Research groups that study grasping need a right-handed, adult-sized dexterous robotic hand to carry on a small robot arm. It must pick up everyday objects that have been located only roughly. It will often meet the table or the object sooner than planned, so it must give way without damage and go on working. Students run it all day in a dry laboratory at about 23 °C, and must be able to repair it themselves. Protection against water and dust isn't needed.

The hand has five digits, and its twenty joints lie where a human hand has them. A laboratory computer commands it over USB. It is a middle-priced product: groups pay for good motion, but not for industrial finish.

The maker is a small robotics workshop with printers, machine tools, sheet cutting and a casting bench. It can also call on moulders, foundries, circuit-board houses and component catalogues.

| Need | Target or limit |
|---|---|
| Output | 5 hands a year |
| Payload | 0.5 kg (a full drinks can), shared among the five digits, held as long as an experiment lasts |
| Push on the palm | 30 N, from an arm that lifts 3 kg |
| Give | a half-closed digit carrying its share can be pushed open by 30 mm at the tip |
| Longest finger, knuckle to tip | at least 95 mm |
| Breadth of the palm's gripping face | at most 110 mm |
| Arm flange to highest fingertip | at most 370 mm |
| Everything between flange and palm | within 145 mm across and 125 mm deep |
| Mass | at most 2.2 kg |
| Speed | any driven joint through its range in 1 s |
| Supply | 12 V DC, at most 100 W |
| Arm interface | ISO 9409-1-50-4-M6 |

---

The can sets the digit loads. Shared among five digits, 0.5 kg is about 1 N each. The worst case is a straight digit held level, with the load 10 mm short of its tip. On a middle finger of 48 + 34 + 26 = 108 mm that is 1 N at 98 mm, plus about 0.01 N m for the digit's own weight: 0.11 N m at the knuckle. The thumb is 123 mm long and needs about 0.125 N m at its second base joint. The other case is the arm leaning on the palm with 30 N.

**Where twelve drives fit**

Gearmotors inside the digits would put teeth and mass just where the hand strikes the table. I put the drives below the palm and pull the joints with 0.7 mm braided tendons. One drive per joint is too heavy: twenty servos of 82 g are 1.64 kg, and with about 0.7 kg for the rest the hand passes 2.2 kg. So I couple joints. Each finger gets one drive for its knuckle and one for its two outer joints, the thumb gets three, and one drive spreads the fingers. That makes twelve, or 984 g. The middle finger's spread is passive.

The servo is a Dynamixel XM430-W210-R: 12 V, 3.0 N m at stall, with driver and encoder inside. Twelve of them one deep, three abreast, would stand four rows high and add 94 mm, which takes the fingertip to about 424 mm. I stand them in two rows, back to back, with spools front and rear. The covers are then 112 mm apart outside.

The palm leans back by 30 degrees over this box. That leaves a wedge behind it for springs and tendon guides.

**Knuckles that turn, fingers that bend**

The outer joints are flexures: 2 mm TPU with 7.8 mm free between clamps. Bent by 84 degrees from rest, the surface strains by 2 × 1.47 / (2 × 7.8) = 19 percent, far below the several hundred at which TPU tears; its life in bends isn't shown yet. They need no bearings, and they twist when struck. One tendon in front closes both joints; the flexures and an elastic thread open them.

A flexure at the knuckle loses. Its centre wanders as it bends, and the long tendon that crosses it would then move the knuckle too. So the knuckle turns on two F692 flanged bearings and a 6 mm steel axle. The axle is cut away to a 3 mm crank pin in the middle, and the long tendon crosses there within about half a millimetre of the axis. The knuckle's own pair of tendons pulls at a radius of 6.05 mm, and at 7.25 mm on the thumb's second joint.

I hold each servo to 50 N of tendon. At the spool's 10.35 mm that is 0.52 N m, a sixth of stall. I estimate that friction leaves 41 to 51 percent of the pull at the sprung joints. The middle knuckle then gets 50 × 6.05 × 0.51 = 0.154 N m against 0.11. The index gets 0.136 against 0.10, and the thumb's second joint 50 × 7.25 × 0.41 = 0.149 against 0.125. The thumb's first axis, at 73 percent, gets 0.22 against about 0.14.

For spreading, each finger's yoke turns on a pressed pin in the palm frame. One rocker behind the palm moves three yokes through TPU links, and a fourth link centres the middle finger. The knuckles stand 20 to 23 mm apart, and the soft palm pad is 96 mm across.

**Giving way without a force sensor**

Software could soften the servos, but a blow arrives faster than a geared motor backs off. I put an extension spring in each knuckle's flexor and in one tendon of the thumb's second joint. The tendon loops round a floating pulley, so 6 mm of spring travel gives 12 mm of tendon. The spring pulls 8 + 10.3 × 0.8 = 16 N at rest and 78 N at its stop. When the spring stretches, the opposing tendon goes slack; a latex cord gathers it.

These tendons also draw the wrist together. With all of them loaded, I estimate 250 N between the middle tendon rod and the palm's heel. If the palm's side screws took that, it would work on their plastic seats all day. A comb on the rod therefore has a nose that bears on the heel as a strut, and the screws are left with the outside loads.

**What five a year means for each piece**

No moulding tool pays for itself over five hands, so the structure is printed. PLA is stiff and prints true, and it serves for links, palm and wrist. I allow it about 11 MPa of lasting stress. The servo racks, spools, spool guards and rear comb get the servos' heat and are ABS. Bearing seats and pivot bores are reamed after printing. Finger links lie on their backs in the printer, so that the layers run along the finger.

The skins are soft silicone, Shore 00-30, cast cold in printed moulds; nine sleeves are cut from one cast tube. Flexures and spread links are cut from TPU sheet, so the sheet sets their thickness. The side plates are laser-cut acrylic. Axles and tendon rods are 42CrMo4, chromed where tendons slide. The arm adapter is aluminium sheet with a milled recess for the flange. Servos, bearings, springs, dowels and screws are bought.

**Leads and tendons**

A hub board on the rear rack splits the 12 V into three chains of four servos, each behind a 3 A fuse. At the 0.6 A peak limit a chain takes 2.4 A. The USB converter is taped to the thumb-side plate. Nineteen tendons leave the spools. Each ends on a small hexagonal peg, which is wound with a nut driver and dropped into a seat in the spool.

**Building and mending it**

Each digit is built with its skin and screwed to its bearings. The digits go on the palm frame, which the palm plate and pad then close. The racks are filled and joined by the side plates. Brackets, combs, spring deck, rear plate, rods and knobs follow, then the palm. The tendons are tied off before the covers go on. Four screws free a cover and give access to its pegs, and a torn sleeve or cap pulls off. The adapter stays on the arm; the hand sits on two dowels and four screws.

**The check**

- Output: met; no piece needs a production tool.
- Payload: met by calculation at the knuckles and the thumb's base. At the outer joints the flexures' own stiffness takes part of the pull, so the load there is to be tested, as is a load across the fingers. So is the holding time: I estimate that the servos settle at 57 to 71 °C, and they stop at 75 °C.
- Push on the palm: to be tested on the first hand; I have worked out the screws and the arm adapter, but not the printed frame, whose bending above the side screws must be worked out before release. If each side takes half, the upper screw on the little finger's side gets 15 + 15 × 42 / 16 = 54 N, or 3.4 MPa on its 4 × 4 mm insert. 
- Give: met by calculation, to be tested. At the payload about 3.2 mm of spring travel is left. That frees 6.4 mm of tendon: 61 degrees at a knuckle and 51 at the thumb. The half-closed little finger's tip lies about 75 mm from its knuckle, so 30 mm take only 23 degrees.
- Running all day: not shown; tendon wear and the flexures' fatigue need an endurance test.
- Longest finger: met, 108 mm.
- Palm: met, 96 mm over the pad; the frame behind it is 111 mm across its screw heads.
- Height: met, 330 mm with the middle finger upright.
- Between flange and palm: met, 128 mm across, from the knobs to the converter's plug, and 112 mm deep.
- Mass: 1.7 kg estimated, perhaps 0.15 kg more; met, to be weighed.
- Speed: met by calculation. The knuckle's 100 degrees at 180 degrees a second take 0.56 s.
- Supply: met; 12 servos × 0.6 A × 12 V = 86 W at the most.
- Arm interface: met, with four 6.6 mm holes on a 50 mm circle, a 6 mm dowel hole and a 63 mm recess.
- Cost: not costed, so a middle price isn't shown until the parts are priced.

Some weak spots remain. At the full 50 N pull I estimate 10 to 12 MPa in the palm frame, which can exceed the 11 that I allow PLA for good: its 4 mm web or its ribs must be thickened. At that pull the springs are also nearly at their stops. The extensors have no springs, so a finger pushed further closed feels stiff, and a blow that way reaches the servo's gears. That stays open: either the gears are shown to bear it, or the extensors get springs too. The thumb's tip presses with only about 1.2 N, so a pinch suits light things, and the can must be wrapped against the palm. No joint has its own encoder or brake, and travel is limited in software. The PLA brackets, crossbar and covers touch the warm racks and may creep: PLA softens at about 60 °C, within the servos' range, so these pieces must change to ABS.

design.py (build123d, millimetres) builds the pieces and their assembly, and ends with product, the parts list, where each made piece names the folder of its shop programs. Its other words: bodies: what moves as one, the first standing still; joins: how the copies of a body hold; joints: a tree, each at 0 in the pose drawn; stops: copies that meet at the end of a range; loops: pins that close a linkage; couples: gears, screws, belts and cables; springs: their two ends; cables: drawn only; order: each copy with the way it comes from, and how far; show: about six seconds of the product at work; yearly: how many are made in a year; spec: the ratings, loads, sizes and flows of such a product; drives: what moves each axis; tools: tool points with their payload. Part 1 of 4:

FILE: design.py
"""A compliant right hand with five digits, twenty joints and twelve tendon servos."""
import functools
import math

from build123d import *


# ---------------------------------------------------------------- screws in printed plastic
PILOT_2, CLEAR_2, SINK_2 = 1.7, 2.2, 3.8
PILOT_3, CLEAR_3 = 2.5, 3.4
CLEAR_25, SINK_25 = 2.9, 4.7  # ISO 273 medium: a servo's four screws lie up to 46 apart
INSERT_3, INSERT_4 = (4, 4), (5, 6)  # pilot diameter, which is the size of the hole, and length; the knurls stand 0.6 over it and melt in
NUT_AF, NUT_T = 8, 4.7  # ISO 4032 M5
ISO_SINK_3, ISO_SINK_4 = 6.72, 8.96  # ISO 10642 heads
PRESS, BEARING_PRESS = 0.04, 0.03  # what a seat is smaller than its insert or plug, and than its bearing
SLIP = 0.3  # round a pin, rod or nut in a hole that is left as printed
LEAD_IN = 0.3
TENDON, TENDON_WAY, FLARE_R = 0.7, 1.4, 2  # a tendon's hole opens in a trumpet of this radius
PIN_D, PIN_L, PIN_HOLE, PIN_RUN = 2, 8, 1.985, 2.1  # dowels on which the sheaves turn, pressed as lightly as PLA bears

# ---------------------------------------------------------------- digits: z along the link, y toward its back
BONE_W, BONE_FRONT, BONE_BACK, BONE_ROUND = 12, 7, 4.2, (4.5, 0.6)
# all skins are platinum-cure silicone of Shore 00-30, about 0.07 MPa: a fingertip that presses with 1.5 N sinks in by about 1
SKIN_W, SKIN_FRONT, SKIN_BACK, SKIN_ROUND = 16.4, 10, 6.2, (6.5, 2.6)
SKIN_GAP, SKIN_EDGE = 6, 2.4  # bare length on each side of a flexure's middle; how far the skin's front edge falls back
SLEEVE_BEVEL, SLEEVE_GAP = 12, 6.4  # a sleeve's end is cut aslant, and lies this far from a flexure's middle in that one's plane
STRETCH, SLEEVE_STRETCH = 0.04, 0.5  # each way, over the bone; a sleeve clings with a hundred times its weight, and a grip presses it on harder
GRIP_DEPTH, GRIP_FIRST, GRIP_TIP = 0.6, 24, 11.5  # notches in each bone take the ribs of a cap or pad, and a stretched sleeve sinks into them
FLEX_T, FLEX_HALF, FLEX_CORNER = 2, 7.9, 0.5
REST_BEND = 6  # of each joint: the flexure is flat, and each of its seats slopes by half of this
SEAT, MOUTH, BACK_GAP = 8.1, 8.4, 0.25  # from a joint to its seat's end, and to the mouth of the flexor's hole
CLAMP_AT, CLAMP_X, CLAMP_H, CLAMP_T, CLAMP_BEVEL, CLAMP_SCREW = 5.9, 3.5, 4, 4, 1.2, 8
FLEXOR_Y = -5
HUB_R, HUB_W, HUB_GROOVE_R, THUMB_GROOVE_R, GROOVE_X, RIM, NECK = 5.5, 8.8, 5.7, 6.9, 2.5, 0.8, 5
HUB_ARM, THUMB_ARM, DRUM_R = HUB_GROOVE_R + TENDON / 2, THUMB_GROOVE_R + TENDON / 2, HUB_GROOVE_R + RIM
# A steel axle runs through each hub. Where a tendon crosses the axis it is cut away to a polished crank pin, on which the tendon turns and stays within 0.5 of the axis
AXLE_D, AXLE_PLAY, AXLE_SHOULDER, AXLE_FLAT = 6, 0.2, (3, 0.3), 1.8  # play: for the epoxy; the shoulder meets a bearing's inner ring; the flat keys the axle, and its end stops it
AXLE_KEY, CROSS_KEY, AXLE_SEAT, AXLE_TAP, AXLE_CORE = 2.6, 4.4, 0.9, 3.8, 1.6  # lengths of the flats; depths of a screw's plain seat and of its M2 thread; tap drill
AXLE_SCREW = (3, 5.5)  # its ground shank, which carries the inner ring and enters the axle, and its whole length
CRANK_D, CRANK_W, CRANK_OFF, CRANK_TURN = 3, 1.8, 2.4, 35  # turn: from the flat
FINGER_CRANK, THUMB_CRANK, CROSS_CRANK = 111, -132, -CRANK_TURN  # where the crank pin stands round its axis
KNOT_Y, KNOT_Z, THREAD_Z = 1, 11, 18  # tie-off holes of the knuckle tendons and of the elastic thread
DOME, TIP_SKIN = 10, 3
FIRST_SHORT, FIRST, FIRST_LONG, THUMB_FIRST = 38, 43, 48, 50
SECOND_SHORT, SECOND, SECOND_LONG, THUMB_SECOND = 28, 31, 34, 43
TIP, THUMB_TIP = 26, 30
BEARING_BORE, BEARING_D, BEARING_W, BEARING_FLANGE = 2, 6, 2.3, (7.5, 0.6)  # F692: it bears 99 N at rest and gets 80 at the most
FORK_IN, FORK_OUT, CHEEK_R, HEAD_WAY = 4.7, 8, 4.3, 4.2
FLANGE_FLOAT = 0.1  # the outer rings are pressed home to let the axle in, and its screws draw them back in their light seats: the print's scatter sets no preload
CHEEK_IN, FLANGE_ROOM = FORK_IN + BEARING_FLANGE[1] + FLANGE_FLOAT, BEARING_FLANGE[0] / 2 + SLIP
SPREAD_DROP, TANG_R, TANG_Y, TAIL_Y = 10, 3.4, (-1.2, 1.6), (10.2, 14.5)  # a yoke straddles the frame with its tang and its tail
YOKE_PLAY, ROCKER_PLAY = 0.2, 0.1  # on each side of the frame, between printed faces; under the head of the rocker's pin, which is pressed to depth
BRIDGE_Y, BRIDGE_Z, LUG_X, LUG_Z, LUG_R = (DRUM_R + 0.3, 9), -5.4, -8, -1.5, 3.2
EXTENSOR_RAMP, EYE_Z, EYE_POST, EYE_H = (9.3, -5.6, 4.6), -7.2, 2.8, 1.9  # ramp: y, z, radius; the eye holds the extensor by the spread axis
PIVOT_D, PIVOT_L, PIVOT_HEAD, PIVOT_SEAT, PIVOT_BORE = 2.95, 16, (5, 1.2), 2.93, 3  # spread pin: pressed into the frame, and running in reamed bores
BUSH_D, BUSH_L, BUSH_FLANGE, BUSH_BORE, RUN = 3.45, 5.2, (5, 1), 2.1, 0.2

# ---------------------------------------------------------------- palm: z toward the fingers, y toward the back
PALM_ORIGIN, PALM_LEAN = (0, -44, 133), 30
PAD_T, PLATE_T, FRAME_Y, FRAME_HALF = 3, 2, (15, 19), 40
KNUCKLE_Y = 9
FINGERS = {  # knuckle x, z, its flexion as drawn, first and second link
    "index": (32, 106, 9, FIRST, SECOND),
    "middle": (9, 110.5, 6.5, FIRST_LONG, SECOND_LONG),
    "ring": (-12, 106.5, 5.5, FIRST, SECOND),
    "little": (-32, 101.5, 5.5, FIRST_SHORT, SECOND_SHORT),
}
SPREAD_DRAWN = {"index": 1, "middle": 0, "ring": -1.5, "little": -1}  # toward the thumb
GUIDE_DROP, GUIDE_X, GUIDE_T, GUIDE_Z, LOBE_DROP = 11.5, 4.5, 5.2, (-3, 2.3), 8.8
GUIDE_ARCH, FLEXOR_X = (6.1, 4), (-0.2, 0.7)  # y and radius of the arch in a knuckle guide; where the long and the knuckle flexor cross it
HEEL_Z, HEEL_PIN = (-2, 9), (15, 3, 4)  # pin: y, z, diameter
HEEL_SLOT_Y, HEEL_MOUTH = (9.6, 11.5), (6, 0.4)  # floor of the front slots and roof of the rear ones; radius and widening of their mouths
HEEL_DOWEL_Z, HEEL_DOWEL_L = 8, 10  # a tendon that turns aside as it leaves the heel does so on a steel dowel
SPREAD_DOWEL, SPREAD_DOWEL_L, SPREAD_DOWEL_PROUD = (28.3, 11.5), 12, 2.8  # likewise, on the frame's back; the deck shuts in its end
BIG_SCREWS, SMALL_SCREWS, BOSS_D, BOSS_H = [(2.5, 3.2), (33, 3.2)], [(-26.5, 2), (20.5, 0.5)], 10.4, 1.5
POSTS, POST_D = [(-38.5, 78), (-39.5, 52), (-2, 66), (37, 74)], (7, 5, 5, 7)  # under the pad; the two beside the outer knuckles take the plate's bending
LUG_PALM_Y, LUGS_LEFT, LUGS_RIGHT = 15, (22, 38), (12.5, 45)
RAIL_Y, RAIL_W, RAIL_PAST = 8.6, 7.4, 4.5  # the lugs' inserts lie in rails that grow from the heel: front, width, and length past an insert's axis
# The flexors pull well in front of the frame, so a rib as high as each knuckle's boss runs from that boss toward the heel
CREST_DROP, RIB_HALF, RIB_FOOT_HALF = 17, 5.5, 4  # from a knuckle to the root of its lobe; half a rib's width there and at its foot
RIB_FEET = {"index": (FRAME_HALF - RIB_FOOT_HALF, LUGS_RIGHT[1]), "middle": (6.5, 40), "ring": (-16.5, HEEL_Z[1]), "little": (RIB_FOOT_HALF - FRAME_HALF, LUGS_LEFT[1])}  # x and z
NOTCH, NOTCH_RELIEF = [(21.5, 47.8), (9, 25.5)], 3.5  # under the pad the plate ends further back, so that only a soft lip meets the thumb
PAD_TOP = [(-46.8, 16), (-46.8, 41), (-46, 62), (-44.3, 77), (-41.5, 85.3), (-35.8, 88.5), (-24, 90.2), (-10, 93.2), (3, 97.4),
           (13.5, 99.7), (29, 97.3), (40.7, 93.2), (47.4, 87), (49.4, 78), (48, 66)]
PAD_STUDS = [(-38, 16), (-38, 66), (-22, 82), (-20, 42), (-12, 14), (16, 88), (40, 82), (22, 60), (22, 12.5)]
STUD_HOLE, STUD, STUD_KEY = 4, (3.7, 2.7, 1), 5.2  # tapered studs (root, tip, length) place the pad; its adhesive fills their holes and keys in the countersinks behind
PAD_FOOT, PAD_POINT = 5.3, (39.5, 7.2)

# thumb: CMC 1 lies in the palm's plane, slanted; its frame has z along that axis and x outward
THUMB_SLANT, THUMB_AXIS, THUMB_ROLL, THUMB_OUT = 30, (6.5, 7, 41), 30, 14
CROSS_REACH, DRUM_HALF, DRUM_END_R, DRUM_GROOVE_Z, THUMB_HUB_Y = 12, 14, 5.1, -11.2, -1.4
CROSS_LEVELS = (-THUMB_ARM, 0, THUMB_ARM)  # where three tendons cross CMC 1
KNOT_POCKET, KNOT_POCKET_X = (3, 1.8), 3.8  # in the drum's end, beside the axle's flat
EAR_Z = (DRUM_HALF + CHEEK_IN - FORK_IN, DRUM_HALF + FORK_OUT - FORK_IN)
THUMB_PIN_D, THUMB_PIN_Y = 3, (0.6, 16.6)  # shut in between plate and frame
THUMB_PINS = list(zip((-18.5, -23.5, -28.5, -33.5), (DRUM_GROOVE_Z, *CROSS_LEVELS)))  # x, and z of the tendon that leaves each
THUMB_PAD = [(-13.5, 8.5, 11.8), (-10, 11.2, 12.4), (-3, 12.4, 12.6), (10, 11.8, 12.6), (25, 10.3, 11.9), (38, 9.2, 10.6), (44, 8.2, 10)]  # z, half width, front
THUMB_SEAM, SEAM_R = (6.5, 7.5, 6.3, 3.8), 0.4  # a mould seam runs down the ball: its x at the four rows from the fullest upward
FLAP_Y, FLAP_END, SKIRT_X, SKIRT_Y, SKIRT_Z = -10.3, 19, 6.5, -7.5, -6

# spread linkage on the frame's back
LINK_L, LINK_T, LINK_EYE, LINK_WAIST, LINK_BORE = 18, 5, 7, 5, 3.7  # buckles at 41 N or more; the payload across a fingertip asks 15 at the most
LINK_SLANT = {"index": 7, "middle": 5, "ring": 16, "little": -10}
LINK_BOSS_Y, LINK_SCREW = 13, 16  # front of the boss under the middle finger's link, and its screw's length
ROCKER_AT, ROCKER_EARS, ROCKER_Y, ROCKER_SWING = (-7, 78), {-1: (-18.5, -9), 1: (21, -3)}, (0.2, 4.5), 11
ROCKER_BAR, ROCKER_BOSS, ROCKER_HUB, ROCKER_ARM, SPREAD_TENDON_Y = (-6.5, 4), 7, 4.8, 19.5, 1.9  # arm: of both tendons about the pivot

# ---------------------------------------------------------------- motor box
SERVO_W, SERVO_H, SERVO_D, SERVO_AXIS = 28.5, 46.5, 34, 11.25  # Dynamixel XM430
SERVO_HOLES = [(x, z) for x in (-11, 11) for z in (8, -32)]  # M2.5 on 22 x 40
HORN_D, HORN_PROUD, HORN_SUNK, HORN_PCD, HORN_BOSS = 20.5, 2, 1.5, 16, 8
PLUG, PLUG_X, PLUG_Z, WIRE_WAY = (6.5, 3.8, 12), 10.25, -12, 4.8  # JST EHR-4
CORE_D, CORE_STEP, LEAD_WAY = 1, 0.75, (13, 6.2, 10.6)  # a bus lead has four cores: ground, 12 V, data + and data -; its way through a rack: width, floor, roof
COLUMNS, ROWS = (-29, 0, 29), (93, 46)
SERVO_FACE, RACK_FACE, RACK_BACK = 35.5, 37.5, 24
BOX_IN, BOX_OUT, POST_IN = 49.5, 52.5, 43.5
SIDE_HALF, SIDE_H, SIDE_CORNER, SIDE_SCREWS = 36, 110, 1, [(y, z) for y in (-31, 31) for z in (23, 103)]
ADAPTER_T, RACK_TOP, FOOT_SCREW, BASE_SCREW = 5, 114, (46, 29), (45, 31)
FLANGE_PCD, FLANGE_BOLT, FLANGE_DOWEL, FLANGE_RECESS = 50, 6.6, 6, (63, 2)  # ISO 9409-1-50-4-M6: the recess, H7, centres on the flange's rim
BASE_DOWEL, BASE_DOWEL_AT, BASE_DOWEL_HOLE = (3, 8), (38.5, -31), (3.1, 3.5)  # one in each rack puts the hand back in its place on the adapter
SPOOL_R, SPOOL_T, SPOOL_GROOVES, GROOVE_DEPTH, SPOOL_SCREWS = 10.75, 8, (1.7, 3.7), 0.9, (0, 180, 270)  # its screws enter the horn by 2, the most it takes
PEG_AT, PEG_AF, PEG_FOOT, PEG_HEAD, PEG_L, PEG_HOLE = (4, 4.9), 5.5, 2, 1.6, 5.2, (2.3, 0.8)  # hole: radius and size
PEG_WAIST = {-1: 3.2, 1: 3.7}  # left and right peg: a sixth of a turn takes in 2.04 and 2.3, so that one against the other sets a pair's length in steps of 0.26
PEG_CLOCK = 20  # a flat of each seat faces the spool's rim
GUARD_GAP, GUARD_Y, GUARD_T, GUARD_SCREW, GUARD_TUNNEL = 0.35, (-13.1, -5.5), 7, (14.5, -9.3), (11.3, 1.7, 4.7)  # tunnel: x, width, height
VENT = (12, -28, -15.5)  # width, and its ends from a servo's axis
IDLER_Z, IDLER_X, IDLER_D, IDLER_L = 110, 7.5, 8, 4.5
GUIDE_PLATE = (23, 7.5, 2)
COVER_HALF, COVER_FRONT, COVER_R, COVER_WALL, COVER_Z = 50, 56, 12, 2.5, (18, 107)
COVER_SCREW_X, COVER_SCREW_Z, COVER_LUG = 46.5, (44.5, 80.5), 6.5
BOARD, BOARD_Z, BOARD_HOLE_X, BOARD_STAND = (82, 17, 1.6), 23.5, 38, 1.6
BOARD_SOCKETS, BOARD_INLET = (-27.9, -14.2, -0.5, 13.2), 27.4  # the converter and three servo chains; the 12 V inlet
CONVERTER, CONVERTER_AT, CONVERTER_SOCKET = (11, 18, 40), (-31, 59), ((5, 9.5), (-7, 2), (24, 30))

# ---------------------------------------------------------------- wrist frame
ROD_D, ROD_HALF, ROD_THREAD, ROD_Z, ROD_Y = 5, 59.5, 9, 121, (-39, -14.5, 36)
KNOB_AF, KNOB_L, KNOB_FLOOR = 15.5, 10, 1.6
ARM_IN, ARM_Y, ARM_FRONT, LUG_OUT, END_BLOCK = 41.5, (22, 33), 19.5, 44, 34.8
BAR_Y, BAR_Z, STRIP_T, STRIP_BOSS = (-45, -33.5), (116.5, 124.5), 2, (3.8, 1)
SLOT, COMB_SCREW = 1.6, (7.5, 28)  # a comb's slot; the rear comb's screws
LEAD_NOTCH = (-21.5, 4.4)  # y and size of the converter lead's way into the box
STRIP_SCREWS = (-46.5, -7.5, 4.5, 21.5, 34, 46)
STRIP_PILOT, STRIP_FLOAT = STRIP_SCREWS[2], 0.8  # this boss places the strip; at the others its holes and recesses are slots, longer by this, under the screws' heads
BRACKET = [(-32, SIDE_H + RUN), (-32, RACK_TOP), (-44.5, 117), (-44.5, 125), (-24, 126), (-1, 165), (16, 162.5), (43, 133), (43, 116), (SIDE_HALF, SIDE_H + RUN)]
BRACKET_WINDOW, ARM_EDGE = [(6.5, 152.5), (24, 135.5), (-2, 134.5)], 1.2
DECK_SCREWS = [(26.5, 14.5), (28.5, 49)]  # y, z in the palm's frame
SLOPE_FROM, SLOPE_ANGLE, SLOPE_SCREWS, SLOPE_SPAN, SLOPE_T = (19.5, 149.5), 47, (0, 22.5), (-7, 27), 8
EXTENSOR_EXITS = {"index": (24, 0.7), "middle": (3, -0.7), "ring": (-8, 0.7), "little": (-32, 0.7)}  # x and z in the rear plate
# series springs, in the palm's frame
CHANNELS = {"little": -28, "thumb": -14, "ring": 0, "middle": 14, "index": 28}
DECK_Z, DECK_FLOOR, CARRIER_Y, CARRIER_W, CARRIER_Z = (8.6, 54), 24.5, (24.7, 29), 11, (14.6, 33.2)
SHEAVE_Z, SHEAVE_D, SHEAVE_GROOVE_D, HOOK_Z, SPRING_Y, CARRIER_TRAVEL = 22, 8, 5.6, (30.2, 51), 33.2, 6
SHEAVE_W, SHEAVE_GROOVE_W, FORK_TOP = 2.8, 1.6, 35.7
SHEAVE_SEAT = 31  # a carrier is this high from its sheave to its hook, which brings the tendon nearly into the spring's line
HOOK_SEAT = SPRING_Y - 0.7
DECK_RIB = 4  # between each two springs a rib takes their pull from the hooks' wall to the middle comb, right over its rod
STRAND = SHEAVE_GROOVE_D / 2 + TENDON / 2
LONG_FLEXOR_X = {"index": 21.5, "thumb": -7}  # where these two pass under the middle rod
SPRING_D, SPRING_WIRE, HOOK_D, HOOK_WALL = 7, 1.2, 3, 2.9
# What a spool winds in to stretch a series spring, 12 at the most, it pays out on the opposing tendon. A latex cord gathers that, and keeps 0.5 to 1.7 N on the tendon.
TAKE_UP_D, TAKE_UP_FROM, TAKE_UP_L = 1.5, 4, 28  # knotted in two places along each finger's extensor, from its rear plate: 13 long when free
THUMB_TAKE_UP = (POSTS[1], POST_D[1], 3)  # the thumb's, 14 long when free, is tied to this post at this depth, and draws its tendon aside by a loop

# ---------------------------------------------------------------- frames
X, Y, Z = Vector(1, 0, 0), Vector(0, 1, 0), Vector(0, 0, 1)
WORLD = Location()
PALM = Pos(*PALM_ORIGIN) * Rot(-PALM_LEAN, 0, 0)
THUMB_BASE = Rot(0, THUMB_SLANT, 0) * Pos(*THUMB_AXIS)  # in the palm
CROSS = PALM * THUMB_BASE * Rot(0, 0, -THUMB_ROLL)
SLOPE = Pos(0, *SLOPE_FROM) * Rot(-SLOPE_ANGLE, 0, 0)  # y runs down the rear slope
SIDES = (WORLD, Rot(0, 0, 180))  # front and rear
CUT = Mode.SUBTRACT
UP_FROM_BASE = (Align.CENTER, Align.CENTER, Align.MIN)


def point(frame, *xyz):
    return (frame * Pos(*xyz)).position


def heading(frame, way):
    return point(frame, *way) - frame.position


def facing(at, way):
    """A place whose z points along way."""
    return Plane(origin=at, z_dir=way).location


def knuckle_place(finger):
    """A yoke in the palm's frame, turned about its spread axis."""
    x, z = FINGERS[finger][:2]
    return Pos(x, KNUCKLE_Y, z - SPREAD_DROP) * Rot(0, SPREAD_DRAWN[finger], 0) * Pos(0, 0, SPREAD_DROP)


def lug_place(finger):
    lug = point(knuckle_place(finger), LUG_X, 0, LUG_Z)
    return lug.X, lug.Z


def link_foot(finger):
    """Where a finger's spread link ends: on the rocker, or for the middle finger on the frame."""
    (x, z), slant = lug_place(finger), math.radians(LINK_SLANT[finger])
    return x - LINK_L * math.sin(slant), z - LINK_L * math.cos(slant)


IDLER_WRAP = IDLER_D / 2 + TENDON / 2 + 0.05
FRONT_X = [c + dx for c in COLUMNS for dx in (-IDLER_X - IDLER_WRAP, -IDLER_X + IDLER_WRAP, IDLER_X + IDLER_WRAP)]  # the nine front tendons
HEEL_FRONT = {"little": FRONT_X[0], "thumb out": FRONT_X[1], "ring": FRONT_X[3], "thumb up": FRONT_X[4], "thumb down": FRONT_X[5], "middle": 13.4}
HEEL_OVER = {"thumb in": FRONT_X[2], "spread open": 29, "spread shut": 34.5}  # these turn on the heel pin
HEEL_DOWELS = {"thumb out": (1, 7.8), "thumb up": (1, 5.8), "thumb down": (-1, 8.6), "middle": (1, 6.8)}  # side of its tendon on which each stands, and the tendon's depth there
ROD_DRIFT = {("middle PIP", -1): -1.5, ("spread", -1): 1.4, ("spread", 1): -2.9}  # these cross the front rod aslant, on their straight way from the guide bush
HEEL_REAR = {**{f: CHANNELS[f] - STRAND for f in FINGERS}, "thumb": CHANNELS["thumb"] + STRAND, **{f"{d} flexor": x for d, x in LONG_FLEXOR_X.items()}}
INDEX_WAY_Y, EYELET_Z, EYELET_FLARE = 14.3, (53, 57), (4, 30)  # the index's flexors pass behind the thumb, through its lower lug and an eyelet with trumpets (radius, turn)
SERVO_JOINTS = ["thumb CMC 2", "thumb CMC 1", "spread", "little PIP", "ring PIP", "middle PIP",  # front, upper row first
                "index MCP", "ring MCP", "little MCP", "index PIP", "middle MCP", "thumb MP"]  # rear
REAR_TENDONS = [*((f"{f} MCP", hand) for f in FINGERS for hand in (-1, 1)), ("index PIP", 1), ("thumb MP", -1)]
TIE_OFFS = [(k, hand) for hand in (-1, 1) for k, joint in enumerate(SERVO_JOINTS) if not joint.endswith(("PIP", "MP")) or (joint == "index PIP") == (hand > 0)]
LEFT_PEGS = sum(hand < 0 for _, hand in TIE_OFFS)


def past_bush(joint, hand):
    """A tendon's guide bush and the side of it that it takes, in its rack; hand is -1 for the left side of the spool."""
    k = SERVO_JOINTS.index(joint)
    lower, rear = k % 6 > 2, k > 5
    return COLUMNS[k % 3] + hand * IDLER_X, hand if lower else -hand if rear else 1


def rear_x(joint, hand):
    bush, side = past_bush(joint, hand)
    return -bush - side * IDLER_WRAP


# ---------------------------------------------------------------- features
def block(x, y, z, mode=Mode.ADD, at=WORLD):
    """A box between two values on each axis."""
    with Locations(at * Pos(sum(x) / 2, sum(y) / 2, sum(z) / 2)):
        Box(abs(x[1] - x[0]), abs(y[1] - y[0]), abs(z[1] - z[0]), mode=mode)


def boss(at, way, d, length, mode=Mode.ADD):
    with Locations(facing(at, way)):
        Cylinder(d / 2, length, align=UP_FROM_BASE, mode=mode)


def bore(at, way, d, depth, mouth=0):
    """A hole from a face inward; mouth is the diameter of its 90 degree countersink or lead-in."""
    boss(at, way, d, depth, CUT)
    if mouth:
        with Locations(facing(at, way)):
            Cone(mouth / 2, d / 2, (mouth - d) / 2, align=UP_FROM_BASE, mode=CUT)


def outline(corners, radius=0):
    """A polygon; a corner is (u, v) or (u, v, its own radius)."""
    with BuildSketch(mode=Mode.PRIVATE) as shape:
        with BuildLine():
            Polyline(*[c[:2] for c in corners], close=True)
        make_face()
        for c in corners:
            if r := (c[2] if len(c) > 2 else radius):
                fillet(shape.vertices().sort_by_distance((c[0], c[1], 0))[0], r)
    return shape.sketch


def along_x(sketch, span, mode=Mode.ADD, at=WORLD):
    """Extrudes a sketch in (y, z) between two values of x."""
    extrude(at * (Plane.YZ.offset(span[0]) * sketch), span[1] - span[0], dir=heading(at, X), mode=mode)


def along_y(sketch, span, mode=Mode.ADD, at=WORLD):
    """Extrudes a sketch in (x, z) between two values of y."""
    extrude(at * (Plane.XZ.offset(-span[0]) * sketch), span[1] - span[0], dir=heading(at, Y), mode=mode)


def along_z(sketch, span, mode=Mode.ADD, at=WORLD):
    extrude(at * Pos(0, 0, span[0]) * sketch, span[1] - span[0], dir=heading(at, Z), mode=mode)


def teardrop(y, z, d, half, turn=0):
    """A lying hole along x with a 45 degree roof, toward the front unless it is turned."""
    r = d / 2
    bore((-half, y, z), X, d, 2 * half)
    roof = outline([(-0.7 * r, -0.7 * r), (-0.7 * r, 0.7 * r), (-1.2 * r, 0.2 * r), (-1.2 * r, -0.2 * r)])
    along_x(Pos(y, z) * Rot(0, 0, turn) * roof, (-half, half), CUT)


def turned(profile, mode=Mode.ADD, at=WORLD):
    """Revolves a profile in (radius, z) about z."""
    revolve(at * (Plane.XZ * outline(profile)), Axis(at.position, heading(at, Z)), mode=mode)


def flare(at, way, d=TENDON_WAY, radius=FLARE_R, turn=50):
    """The trumpet at the mouth of a tendon's hole, in which it may bend by turn; way leads into the hole."""
    wall = [(d / 2 + radius * (1 - math.cos(a)), radius * (math.sin(math.radians(turn)) - math.sin(a))) for a in (math.radians(turn * k / 2) for k in range(3))]
    with BuildSketch(mode=Mode.PRIVATE) as shape:
        with BuildLine():
            ThreePointArc(*wall)
            Polyline(wall[2], (wall[2][0], -radius / 2), (0, -radius / 2), (0, wall[0][1]), wall[0])
        make_face()
    revolve(facing(at, way) * (Plane.XZ * shape.sketch), Axis(at, way), mode=CUT)


def section(width, front, back, radii):
    """A digit's section: round in front, nearly square behind."""
    return outline([(-width / 2, -front, radii[0]), (width / 2, -front, radii[0]), (width / 2, back, radii[1]), (-width / 2, back, radii[1])])


def bone_section(less=0):
    return section(BONE_W - 2 * less, BONE_FRONT - less, BONE_BACK - less, [r - less for r in BONE_ROUND])


def skin_section():
    return section(SKIN_W, SKIN_FRONT, SKIN_BACK, SKIN_ROUND)


def fingertip(width, front, back, radii, start, top, dome, mode=Mode.ADD):
    """A digit's section from start upward, closed by a blunt dome."""
    along_z(section(width, front, back, radii), (start, top - dome), mode)
    rows = [(0, 1), (0.25, 0.985), (0.5, 0.92), (0.72, 0.79), (0.88, 0.61), (0.965, 0.42), (1, 0.22)]  # height, size
    loft([Pos(0, 0, top - dome + dome * h) * section(width * f, front * f, back * f, [r * f for r in radii]) for h, f in rows], mode=mode)


def flexure_seat(joint_z, way):
    """The sloping shelf that carries a flexure's end; way is +1 where the link lies above the joint."""
    seat = Pos(0, 0, joint_z) * Rot(-way * REST_BEND / 2, 0, 0)
    block((-BONE_W, BONE_W), (-SKIN_FRONT, FLEX_T / 2), (-way, way * SEAT), CUT, seat)
    for x in (-CLAMP_X, CLAMP_X):
        head = point(seat, x, CLAMP_SCREW - CLAMP_T - FLEX_T / 2, way * CLAMP_AT)
        bore(head, heading(seat, Y), SINK_2, BONE_BACK)
        bore(head, heading(seat, -Y), CLEAR_2, BONE_BACK, SINK_2)


def grip(z, mode=CUT):
    """A notch in each side of a bone, or the rib of a skin that sits in it."""
    play = 0 if mode == CUT else 0.1
    inner, outer = BONE_W / 2 - GRIP_DEPTH + play, BONE_W / 2 + 0.4
    for side in (-1, 1):
        along_y(outline([(side * outer, z - 2 + play), (side * inner, z - 1 + play), (side * inner, z + 1 - play), (side * outer, z + 2 - play)]), (-2.4 + 2 * play, 3 - 2 * play), mode)


def thread_groove(z0, z1):
    block((-0.6, 0.6), (BONE_BACK - 1, BONE_BACK + 1), (z0, z1), CUT)


def tendon_groove(root, z, at=WORLD):
    turned([(root, z - 0.4), (root + RIM + 0.1, z - 0.9), (root + RIM + 0.1, z + 0.9), (root, z + 0.4)], CUT, at)


def crank_pin(angle):
    return CRANK_OFF * math.cos(math.radians(angle)), CRANK_OFF * math.sin(math.radians(angle))


def axle_place(hub_place, crank):
    """An axle in its hub: it goes in along -z of the hub, flat first."""
    return hub_place * Rot(0, 0, crank + CRANK_TURN) * Rot(180, 0, 0)


def axle_bore(at, half, key):
    """The hole for an axle that stands at this place: round, then D-shaped from the step on which it stops."""
    d, end = AXLE_D + AXLE_PLAY, half - AXLE_SHOULDER[1]
    bore(point(at, 0, 0, -end), heading(at, Z), d, end + half - key, d + 2 * LEAD_IN)
    with BuildSketch(mode=Mode.PRIVATE) as keyed:
        Circle(d / 2)
        with Locations((AXLE_FLAT + AXLE_PLAY / 2, 0)):
            Rectangle(d, d, align=(Align.MIN, Align.CENTER), mode=CUT)
    along_z(keyed.sketch, (0, half), CUT, at)


def hub(at, root, crank):
    """A knuckle's hub about z of at: tendon drum, the axle's hole, and the fan in which the long flexor crosses the axis."""
    (x, y), far = crank_pin(crank), 9
    way = math.copysign(1, y)
    back, top = x + CRANK_D / 2 + 1.2, y + way * (CRANK_D / 2 + SLIP)
    boss(point(at, 0, 0, CRANK_W / 2), heading(at, Z), 2 * (root + RIM), (HUB_W - CRANK_W) / 2)
    tendon_groove(root, GROOVE_X, at)
    along_z(outline([(back, top), (-far, top), (-far, -way * far), (0, -way * far), (back, 0)]), (-CRANK_W / 2, CRANK_W / 2), CUT, at)
    axle_bore(axle_place(at, crank), FORK_IN, AXLE_KEY)


def bearing_seat(at, way):
    """A hole through a cheek from inside the fork, where the bearing's flange lies; reamed after printing."""
    bore(at, way, BEARING_D - BEARING_PRESS, FORK_OUT - CHEEK_IN + 0.1, BEARING_D + LEAD_IN)


def flexor_bore(start, length):
    end = Vector(0, FLEXOR_Y, length - MOUTH)
    bore(start, end - Vector(start), TENDON_WAY, (end - Vector(start)).length + 0.5)
    flare(end, Vector(start) - end)


# ---------------------------------------------------------------- digits
FINGER_HUB, THUMB_HUB = Plane.YZ.location, Pos(0, THUMB_HUB_Y, 0) * Rot(-90, 0, 0)  # in the first links; z along the axis
CRANK_ARM = CRANK_D / 2 + TENDON / 2


@functools.cache
def first_link(length):
    with BuildPart() as link:
        along_z(bone_section(), (NECK, length - BACK_GAP))
        boss((-HUB_W / 2, 0, 0), X, 2 * HUB_R, HUB_W)
        block((-HUB_W / 2, HUB_W / 2), (0.8 - HUB_R, BONE_BACK), (0, NECK))
        hub(FINGER_HUB, HUB_GROOVE_R, FINGER_CRANK)
        flexure_seat(length, -1)
        flexor_bore(point(FINGER_HUB * Pos(*crank_pin(FINGER_CRANK)), CRANK_ARM, 0, 0), length)
        # the knuckle's pair wraps the drum from both sides, rises into the link and is knotted in a pocket
        block((GROOVE_X - 1, GROOVE_X + 1), (-BONE_FRONT, 0.5), (HUB_GROOVE_R - 0.1, DRUM_R + 0.2), CUT)
        block((GROOVE_X - 1, GROOVE_X + 1), (-BONE_FRONT, -3.5), (NECK - 0.5, DRUM_R), CUT)
        bore((GROOVE_X, KNOT_Y, HUB_ARM), Z, 1.8, KNOT_Z - HUB_ARM)
        bore((GROOVE_X + 0.3, BONE_BACK, KNOT_Z), -Y, 2.6, BONE_BACK + 0.4)
        grip(GRIP_FIRST)
        thread_groove(THREAD_Z, length)
        bore((0, BONE_BACK, THREAD_Z), -Y, 2, 3)
    return link.part


def make_first_link():
    return first_link(FIRST)


def make_first_link_long():
    return first_link(FIRST_LONG)


def make_first_link_short():
    return first_link(FIRST_SHORT)


def make_thumb_link():
    """The thumb's first link: its hub is turned through 90 degrees, and has a larger drum for the longer reach."""
    with BuildPart() as link:
        along_z(bone_section(), (NECK + 0.3, THUMB_FIRST - BACK_GAP))
        boss((0, THUMB_HUB_Y - HUB_W / 2, 0), Y, 2 * HUB_R, HUB_W)
        block((0.8 - HUB_R, HUB_R - 0.8), (THUMB_HUB_Y - HUB_W / 2, THUMB_HUB_Y + HUB_W / 2), (0, NECK + 0.3))
        hub(THUMB_HUB, THUMB_GROOVE_R, THUMB_CRANK)
        # the CMC 2 pair meets in the neck, comes out at the back and is knotted there
        groove, top = THUMB_HUB_Y + GROOVE_X, THUMB_GROOVE_R + RIM + 0.3
        along_y(outline([(-BONE_W, 4), (-THUMB_GROOVE_R + 0.7, 4), (-3, THUMB_GROOVE_R), (0, THUMB_GROOVE_R), (0, top), (-BONE_W, top)]), (groove - 0.9, groove + 0.9), CUT)
        bore((0, groove - 0.4, THUMB_ARM + 0.4), Y, 1.8, BONE_BACK)
        flexure_seat(THUMB_FIRST, -1)
        flexor_bore(point(THUMB_HUB * Pos(*crank_pin(THUMB_CRANK)), CRANK_ARM, 0, 0), THUMB_FIRST)
        grip(GRIP_FIRST)
        thread_groove(THREAD_Z, THUMB_FIRST)
        bore((0, BONE_BACK, THREAD_Z), -Y, 2, 3)
    return link.part


def crank_axle(half, levels, key):
    """Carries both bearings of a joint on its shoulders, with a crank pin at each level"""
    r, shoulder, end = AXLE_D / 2, AXLE_SHOULDER[0] / 2, half - AXLE_SHOULDER[1]
    side = [(0, half), (shoulder, half), (shoulder, end), (r - LEAD_IN, end), (r, end - LEAD_IN)]
    with BuildPart() as axle:
        turned([*side, *((x, -z) for x, z in side[::-1])], at=Rot(0, 0, 180))
        block((AXLE_FLAT, AXLE_D), (-r, r), (half - key, half), CUT)
        with BuildSketch(*(Plane.XY.offset(z) for z in levels)):
            Circle(AXLE_D)
            with Locations(crank_pin(CRANK_TURN)):
                Circle(CRANK_D / 2, mode=CUT)
        extrude(amount=CRANK_W / 2, both=True, mode=CUT)
        for way in (-1, 1):
            bore((0, 0, way * half), Z * -way, BEARING_BORE, AXLE_TAP)
            bore((0, 0, way * half), Z * -way, AXLE_CORE, half - levels[-1])
    return axle.part


def make_knuckle_axle():
    return crank_axle(FORK_IN, (0,), AXLE_KEY)


def make_cross_axle():
    return crank_axle(DRUM_HALF, CROSS_LEVELS, CROSS_KEY)


@functools.cache
def second_link(length):
    with BuildPart() as link:
        along_z(bone_section(), (BACK_GAP, length - BACK_GAP))
        flexure_seat(0, 1)
        flexure_seat(length, -1)
        bore((0, FLEXOR_Y, 0), Z, TENDON_WAY, length)
        flare((0, FLEXOR_Y, MOUTH), Z)
        flare((0, FLEXOR_Y, length - MOUTH), -Z)
        grip(length / 2)
        thread_groove(0, length)
    return link.part


def make_second_link():
    return second_link(SECOND)


def make_second_link_long():
    return second_link(SECOND_LONG)


def make_second_link_short():
    return second_link(SECOND_SHORT)


def make_thumb_second_link():
    return second_link(THUMB_SECOND)


def tip_bone(length, start, less=0, mode=Mode.ADD):
    fingertip(BONE_W - 2 * less, BONE_FRONT - less, BONE_BACK - less, [r - less for r in BONE_ROUND], start, length - TIP_SKIN, DOME - TIP_SKIN, mode)


@functools.cache
def tip_link(length):
    knot = length - DOME - 2
    with BuildPart() as link:
        tip_bone(length, BACK_GAP)
        flexure_seat(0, 1)
        bore((0, FLEXOR_Y, 0), Z, TENDON_WAY, knot)
        flare((0, FLEXOR_Y, MOUTH), Z)
        grip(GRIP_TIP)
        thread_groove(0, knot)
        block((-2, 2), (FLEXOR_Y - 0.8, BONE_BACK + 1), (knot - 1, knot + 1), CUT)  # slot for the knots of flexor and thread
    return link.part


def make_tip_link():
    return tip_link(TIP)


def make_thumb_tip_link():
    return tip_link(THUMB_TIP)


FLEX_HOLES = [(x, z) for z in (-CLAMP_AT, CLAMP_AT) for x in (-CLAMP_X, CLAMP_X)]


def make_flexure():
    with BuildPart() as flexure:
        with BuildSketch(Plane.XZ):
            RectangleRounded(BONE_W, 2 * FLEX_HALF, FLEX_CORNER)
            with Locations(*FLEX_HOLES):
                Circle(CLEAR_2 / 2, mode=CUT)
        extrude(amount=FLEX_T / 2, both=True)
    return flexure.part


def make_clamp():
    """Holds a flexure's end and guides the long flexor; its bevel faces the joint."""
    half = CLAMP_H / 2
    with BuildPart() as clamp:
        along_z(Pos(0, FLEX_T / 2) * bone_section(0.25), (-half, half))
        along_x(outline([(0, -half), (0, half), (CLAMP_BEVEL - CLAMP_T, half), (-CLAMP_T, half - CLAMP_BEVEL), (-CLAMP_T, -half)]), (-BONE_W, BONE_W), Mode.INTERSECT)
        block((-SLOT / 2, SLOT / 2), (-CLAMP_T, CLAMP_BEVEL - CLAMP_T), (-half, half), CUT)
        for x in (-CLAMP_X, CLAMP_X):
            bore((x, 0, 0), -Y, PILOT_2, CLAMP_T)
    return clamp.part


def ease_front(z, way):
    along_x(outline([(-BONE_FRONT + 1.5, z), (-SKIN_FRONT - 1, z), (-SKIN_FRONT - 1, z + way * SKIN_EDGE * 1.2)]), (-SKIN_W, SKIN_W), CUT)


def first_span(length):
    """Where a sleeve starts and ends, and the bevel of its start."""
    return NECK, length - SLEEVE_GAP, 0


def second_span(length):
    return SLEEVE_GAP, length - SLEEVE_GAP, SLEEVE_BEVEL


@functools.cache
def sleeve(start, end, bevel):
    """A length of the one cast tube from which all sleeves are cut."""
    low, high = (SKIN_W * math.tan(math.radians(a)) for a in (bevel, SLEEVE_BEVEL))
    with BuildPart() as skin:
        along_z(skin_section(), (0, end + SKIN_GAP))
        along_z(bone_section(SLEEVE_STRETCH), (0, end + SKIN_GAP), CUT)
        along_x(outline([(-SKIN_W, start + low), (SKIN_W, start - low), (SKIN_W, end + high), (-SKIN_W, end - high)]), (-SKIN_W, SKIN_W), Mode.INTERSECT)
    return skin.part


def make_first_sleeve():
    return sleeve(*first_span(FIRST))


def make_first_sleeve_long():
    return sleeve(*first_span(FIRST_LONG))


def make_first_sleeve_short():
    return sleeve(*first_span(FIRST_SHORT))


def make_second_sleeve():
    return sleeve(*second_span(SECOND))


def make_second_sleeve_long():
    return sleeve(*second_span(SECOND_LONG))


def make_second_sleeve_short():
    return sleeve(*second_span(SECOND_SHORT))


def make_thumb_sleeve():
    return sleeve(*second_span(THUMB_SECOND))


@functools.cache
def cap(length):
    with BuildPart() as skin:
        fingertip(SKIN_W, SKIN_FRONT, SKIN_BACK, SKIN_ROUND, SKIN_GAP, length, DOME)
        tip_bone(length, 0, STRETCH, CUT)
        grip(GRIP_TIP, Mode.ADD)
        ease_front(SKIN_GAP, 1)
    return skin.part


def make_tip_cap():
    return cap(TIP)


def make_thumb_cap():
    return cap(THUMB_TIP)


def make_thumb_pad():
    """A sleeve whose front runs on as the ball of the thumb, over both base joints."""
    r = SKIN_ROUND[0] - 1
    seam = Spline(*((x, r - front - math.sqrt(r * r - max(x + r - half, 0) ** 2) + SEAM_R / 3, z) for x, (z, half, front) in zip(THUMB_SEAM, THUMB_PAD[2:])))
    bead = Plane(seam @ 0, z_dir=seam % 0) * Circle(SEAM_R)
    with BuildPart() as pad:
        loft([Pos(0, 0, z) * section(2 * half, front, SKIN_BACK, (r, SKIN_ROUND[1])) for z, half, front in THUMB_PAD])
        sweep(bead, seam)
        along_x(outline([(FLAP_Y, -20), (FLAP_Y, FLAP_END, 3), (10, FLAP_END), (10, -20)]), (-SKIN_W, SKIRT_X), CUT)
        along_x(outline([(SKIRT_Y, -20), (SKIRT_Y, SKIRT_Z, 10), (SKIN_BACK, FLAP_END), (10, FLAP_END), (10, -20)]), (SKIRT_X, SKIN_W), CUT)  # the outer side hangs down as a skirt
        along_z(bone_section(STRETCH), (0, THUMB_FIRST), CUT)
        grip(GRIP_FIRST, Mode.ADD)
        ease_front(THUMB_PAD[-1][0], -1)
    return pad.part

def make_yoke():
    """Carries a knuckle's bearings. It turns for spread on a pin through tang and tail, and the tail is the lever of its link."""
    floor, foot, back, (ramp_y, ramp_z, ramp_r) = -BRIDGE_Y[0], -SPREAD_DROP - TANG_R, TAIL_Y[1], EXTENSOR_RAMP
    left, post_x = LUG_X - LUG_R, (EYE_POST + TENDON_WAY) / 2
    with BuildPart() as yoke:
        along_y(outline([(-1.4, foot, 3), (1.4, foot, 3), (FORK_OUT, -7.5), (FORK_OUT, 0), (-FORK_OUT, 0), (-FORK_OUT, -7.5)]), TANG_Y)
        along_x(outline([(-CHEEK_R, -3.2), (TANG_Y[0], -5.6), (TANG_Y[1], -6.2), (BRIDGE_Y[0] - 1, BRIDGE_Z), (BRIDGE_Y[1], BRIDGE_Z), (BRIDGE_Y[1], CHEEK_R), (8, CHEEK_R),
                         (7, CHEEK_R - 1), (3.5, CHEEK_R - 1), (2.5, CHEEK_R), (-CHEEK_R, CHEEK_R, CHEEK_R - 0.4)]), (-FORK_OUT, FORK_OUT))
        block((-FORK_OUT, CHEEK_IN), (BRIDGE_Y[1], TAIL_Y[0]), (BRIDGE_Z, CHEEK_R))
        along_y(outline([(-2, foot, 3.3), (TANG_R, foot, 3.3), (CHEEK_IN, BRIDGE_Z), (CHEEK_IN, CHEEK_R), (-FORK_OUT, CHEEK_R), (left, LUG_Z + 1.8, 3), (left, LUG_Z - 1.8, 3)]), TAIL_Y)
        # behind and below the bearings' flanges the cheeks close in on the drum to less than a tendon's thickness
        block((-FORK_IN, FORK_IN), (-HUB_R, BRIDGE_Y[0]), (floor, HUB_R), CUT)
        along_x(outline([(-HUB_R, -FLANGE_ROOM), (FLANGE_ROOM, -FLANGE_ROOM, FLANGE_ROOM), (FLANGE_ROOM, HUB_R), (-HUB_R, HUB_R)]), (-CHEEK_IN, CHEEK_IN), CUT)
        bore((LUG_X, back, LUG_Z), -Y, PILOT_2, 5)
        # the extensor passes an eye by the spread axis and runs over a round ramp to the drum
        along_x(outline([(back, ramp_z - 1.2), (ramp_y + ramp_r, ramp_z + 0.9, ramp_r), (ramp_y + ramp_r - 1, ramp_z + 3.4, ramp_r), (BRIDGE_Y[0] - 1, 2.5), (BRIDGE_Y[0] - 1, HUB_R), (back, HUB_R)]),
                (-TENDON_WAY / 2, GROOVE_X + 0.8), CUT)
        for side in (-1, 1):
            boss((side * post_x, back - 1, EYE_Z), Y, EYE_POST, EYE_H + 1)
            bearing_seat((side * CHEEK_IN, 0, 0), X * side)
        with BuildSketch(Plane.XZ.offset(-back - EYE_H)), Locations((0, EYE_Z)):
            SlotCenterToCenter(2 * post_x, EYE_POST)
        extrude(amount=-1.2)
        bore((0, TANG_Y[0], -SPREAD_DROP), Y, PIVOT_BORE, back - TANG_Y[0], PIVOT_BORE + 2 * LEAD_IN)
    return yoke.part


def make_thumb_cross():
    """Drum of CMC 1 with the fork of CMC 2; three tendons cross its axis, each in a slot at a crank pin of its axle."""
    end, clear, floor = DRUM_HALF - AXLE_SHOULDER[1], CROSS_REACH - HUB_R - 0.7, crank_pin(CROSS_CRANK)[1] - CRANK_D / 2 - RUN
    with BuildPart() as cross:
        turned([(0, -end), (DRUM_R, -end), (DRUM_R, end - 3.5), (DRUM_END_R, end - 2.1), (DRUM_END_R, end), (0, end)], at=Rot(0, 0, 210))
        tendon_groove(HUB_GROOVE_R, DRUM_GROOVE_Z)
        along_y(outline([(2.2, -4.4), (CROSS_REACH + 4.4, -4.4, 4.3), (CROSS_REACH + 4.4, 4.4, 4.3), (2.2, 4.4)]), (-FORK_OUT, FORK_OUT))
        block((clear, 20), (-FORK_IN, FORK_IN), (-5, DRUM_HALF), CUT)
        block((CROSS_REACH - FLANGE_ROOM, 20), (-CHEEK_IN, CHEEK_IN), (-5, 5), CUT)
        bore((CROSS_REACH, FORK_IN, 0), -Y, 2 * (THUMB_GROOVE_R + RIM + SLIP), FORK_IN - 0.5)  # room for the thumb's drum
        slot = outline([(7, 3.2), (0, 1.3), (-7, 1.3), (-7, -7), (1.8, -7), (1.1, floor), (7, floor)])
        for z in CROSS_LEVELS:
            along_z(slot, (z - CRANK_W / 2, z + CRANK_W / 2), CUT)
        axle_bore(axle_place(WORLD, CROSS_CRANK), DRUM_HALF, CROSS_KEY)
        for side in (-1, 1):
            bearing_seat((CROSS_REACH, side * CHEEK_IN, 0), Y * side)
        # the CMC 1 pair dives in from the groove and is knotted in a pocket
        bore((DRUM_R, 0, DRUM_GROOVE_Z), -X, TENDON_WAY, DRUM_R - KNOT_POCKET_X)
        with BuildSketch(Plane.XY.offset(-end)), Locations((KNOT_POCKET_X, 0)):
            SlotOverall(*KNOT_POCKET, rotation=90)
        extrude(amount=end + DRUM_GROOVE_Z + 0.8, mode=CUT)
    return cross.part


def make_spread_pin():
    """Pivot of a yoke or of the rocker."""
    r, (head_d, head_t) = PIVOT_D / 2, PIVOT_HEAD
    tip = head_t + PIVOT_L
    with BuildPart() as pin:
        turned([(0, 0), (head_d / 2, 0), (head_d / 2, head_t), (r, head_t), (r, tip - LEAD_IN), (r - LEAD_IN, tip), (0, tip)])
    return pin.part


def make_pivot_bush():
    """Journal in the eye of a spread link: its screw is drawn tight on it, and the link stays free"""
    flange_r, flange_t = BUSH_FLANGE[0] / 2, BUSH_FLANGE[1]
    with BuildPart() as bush:
        turned([(BUSH_BORE / 2, 0), (BUSH_D / 2, 0), (BUSH_D / 2, BUSH_L), (flange_r, BUSH_L), (flange_r, BUSH_L + flange_t), (BUSH_BORE / 2, BUSH_L + flange_t)])
    return bush.part


# ---------------------------------------------------------------- palm
def make_palm_pad():
    left, corner = PAD_TOP[0][0], PAD_TOP[0][1] - PAD_FOOT
    with BuildPart() as pad:
        with BuildSketch(Plane.XZ) as shape:
            with BuildLine():
                Spline(*PAD_TOP, tangents=[(0, 1), (-0.2, -1)])
                Polyline(PAD_TOP[-1], NOTCH[0], (NOTCH[1][0], NOTCH[1][1]), (PAD_POINT[0] + 6, NOTCH[1][1]), (PAD_POINT[0] + 6, PAD_FOOT), (left + corner, PAD_FOOT))
                RadiusArc((left + corner, PAD_FOOT), PAD_TOP[0], corner)
            make_face()
            fillet(shape.vertices().sort_by_distance((*PAD_TOP[-1], 0))[0], 3)
            fillet(shape.vertices().sort_by_distance((*NOTCH[0], 0))[0], 8)
        extrude(amount=PAD_T)
        fillet(pad.faces().sort_by(Axis.Y)[0].edges(), 2)
        along_y(outline([NOTCH[1], PAD_POINT, (PAD_POINT[0] - 2, 0), (50, 0), (50, 30), (NOTCH[1][0] + 4, 30)]), (-PAD_T, 0), CUT)  # the notch's lower edge is cut square
        for x, z in BIG_SCREWS:
            bore((x, 0, z), -Y, BOSS_D, PAD_T)
        for x, z in PAD_STUDS:
            turned([(0, 0), (STUD[0] / 2, 0), (STUD[1] / 2, STUD[2]), (0, STUD[2])], at=facing((x, 0, z), Y))
    return pad.part


def make_palm_plate():
    back = heading(THUMB_BASE, -X) * NOTCH_RELIEF
    notch, lobes = [(x + back.X, z + back.Z) for x, z in NOTCH[::-1]], []
    for x, z, *_ in FINGERS.values():
        lobes += [(x + 9, z - 14, 1), (x + 6.5, z - LOBE_DROP, 3), (x - 6.5, z - LOBE_DROP, 3), (x - 9, z - 14, 1)]
    with BuildPart() as plate:
        along_y(outline([(-41.5, -4, 5), (30, -4, 2), (31.5, -2, 1), (39.5, -2, 3), (40.5, 6.5), *notch, (47, 66.5, 1), (48, 86, 5), *lobes,
                         (-44.5, 66, 20), (-45, 16, 20), (-42, 7, 10)]), (0, PLATE_T))
        for x, z in BIG_SCREWS:
            boss((x, 0, z), -Y, BOSS_D, BOSS_H)
            bore((x, -BOSS_H, z), Y, 4.4, BOSS_H + PLATE_T, ISO_SINK_4)
        for x, z in SMALL_SCREWS:
            bore((x, 0, z), Y, CLEAR_2, PLATE_T)
        for x, z in PAD_STUDS:
            bore((x, PLATE_T, z), -Y, STUD_HOLE, PLATE_T, STUD_KEY)
        for p in [*thumb_pin_places(), *map(heel_dowel_place, HEEL_DOWELS)]:
            bore((p.X, PLATE_T, p.Z), -Y, THUMB_PIN_D + SLIP, PLATE_T - THUMB_PIN_Y[0])
        for x, z in POSTS + [(x + dx, z - GUIDE_DROP) for x, z, *_ in FINGERS.values() for dx in (-GUIDE_X, GUIDE_X)]:
            bore((x, 0, z), Y, CLEAR_2, PLATE_T, SINK_2)
    return plate.part


def make_knuckle_guide():
    """Leads a finger's two flexors over an arch at the spread axis, so that spreading hardly moves them, and shuts in the head of its pin"""
    (low, high), (arch_y, arch_r), middle = GUIDE_Z, GUIDE_ARCH, sum(FLEXOR_X) / 2
    throat = [(middle + side * x, z, r) for side in (-1, 1) for x, z, r in [(1.9, low - 0.1, 0), (0.75, 0.3, 3), (2.3, high + 0.1, 0)][::side]]
    with BuildPart() as guide:
        with BuildSketch(Plane.YZ):
            with Locations((arch_y, 0)):
                Circle(arch_r)
            with Locations((GUIDE_T / 2, (low + high) / 2)):
                Rectangle(GUIDE_T, high - low, mode=Mode.INTERSECT)
        extrude(amount=GUIDE_X, both=True)
        arch = guide.part
        along_y(outline([(-6.7, low), (6.7, low), (6.7, high), (-6.7, high)], 1.5), (0, GUIDE_T))
        along_y(outline(throat), (0, GUIDE_T), CUT)
        add(arch)
        bore((0, GUIDE_T, GUIDE_DROP - SPREAD_DROP), -Y, PIVOT_HEAD[0] + RUN, PIVOT_HEAD[1])
        for x in (-GUIDE_X, GUIDE_X):
            bore((x, 0, 0), Y, PILOT_2, GUIDE_T)
    return guide.part


PIN_WRAP = THUMB_PIN_D / 2 + TENDON / 2 + 0.05


def thumb_pin_places():
    return [point(THUMB_BASE, x, 0, z - PIN_WRAP) for x, z in THUMB_PINS]


def heel_dowel_place(name):
    return Vector(HEEL_FRONT[name] + HEEL_DOWELS[name][0] * PIN_WRAP, 0, HEEL_DOWEL_Z)


def heel_slot(x, span, foot, aslant=0):
    """A tendon's slot up the heel, with a rounded upper mouth; aslant widens its foot."""
    (radius, wider), half, top = HEEL_MOUTH, SLOT / 2, HEEL_Z[1]
    start = top - math.sqrt(2 * radius * wider)
    with BuildSketch(mode=Mode.PRIVATE) as shape:
        with BuildLine():
            Polyline((x - half, start), (x - half, foot), (x + half + aslant, foot), (x + half, start))
            RadiusArc((x + half, start), (x + half + wider, top), radius)
            Line((x + half + wider, top), (x - half - wider, top))
            RadiusArc((x - half - wider, top), (x - half, start), radius)
        make_face()
    along_y(shape.sketch, span, CUT)


def index_mouth(x):
    """The height at which an index flexor enters the thumb's slanted lower lug."""
    face = point(THUMB_BASE, 0, 0, -EAR_Z[1])
    return face.Z + (face.X - x + SLOT / 2) * math.tan(math.radians(THUMB_SLANT))


def spread_run(hand):
    """A spread tendon's straight run from the back of the heel pin: the opening one to its dowel, the shutting one to the rocker."""
    pin_y, pin_z, pin_d = HEEL_PIN
    ear = ROCKER_EARS[hand]
    x, z = (SPREAD_DOWEL[0] + PIN_WRAP, SPREAD_DOWEL[1]) if hand < 0 else (ROCKER_AT[0] + ear[0], ROCKER_AT[1] + ear[1])
    return Vector(HEEL_OVER["spread open" if hand < 0 else "spread shut"], pin_y + (pin_d + TENDON) / 2, pin_z), Vector(x, FRAME_Y[1] + SPREAD_TENDON_Y, z)


PIVOT_PAD_Y, ROCKER_PAD_Y = KNUCKLE_Y + TANG_Y[1] + YOKE_PLAY, FRAME_Y[1] + ROCKER_HUB - PIVOT_L
SPREAD_DOWEL_Y, SPREAD_DOWEL_SEAT = FRAME_Y[1] + SPREAD_DOWEL_PROUD - SPREAD_DOWEL_L, THUMB_PIN_D - 0.02
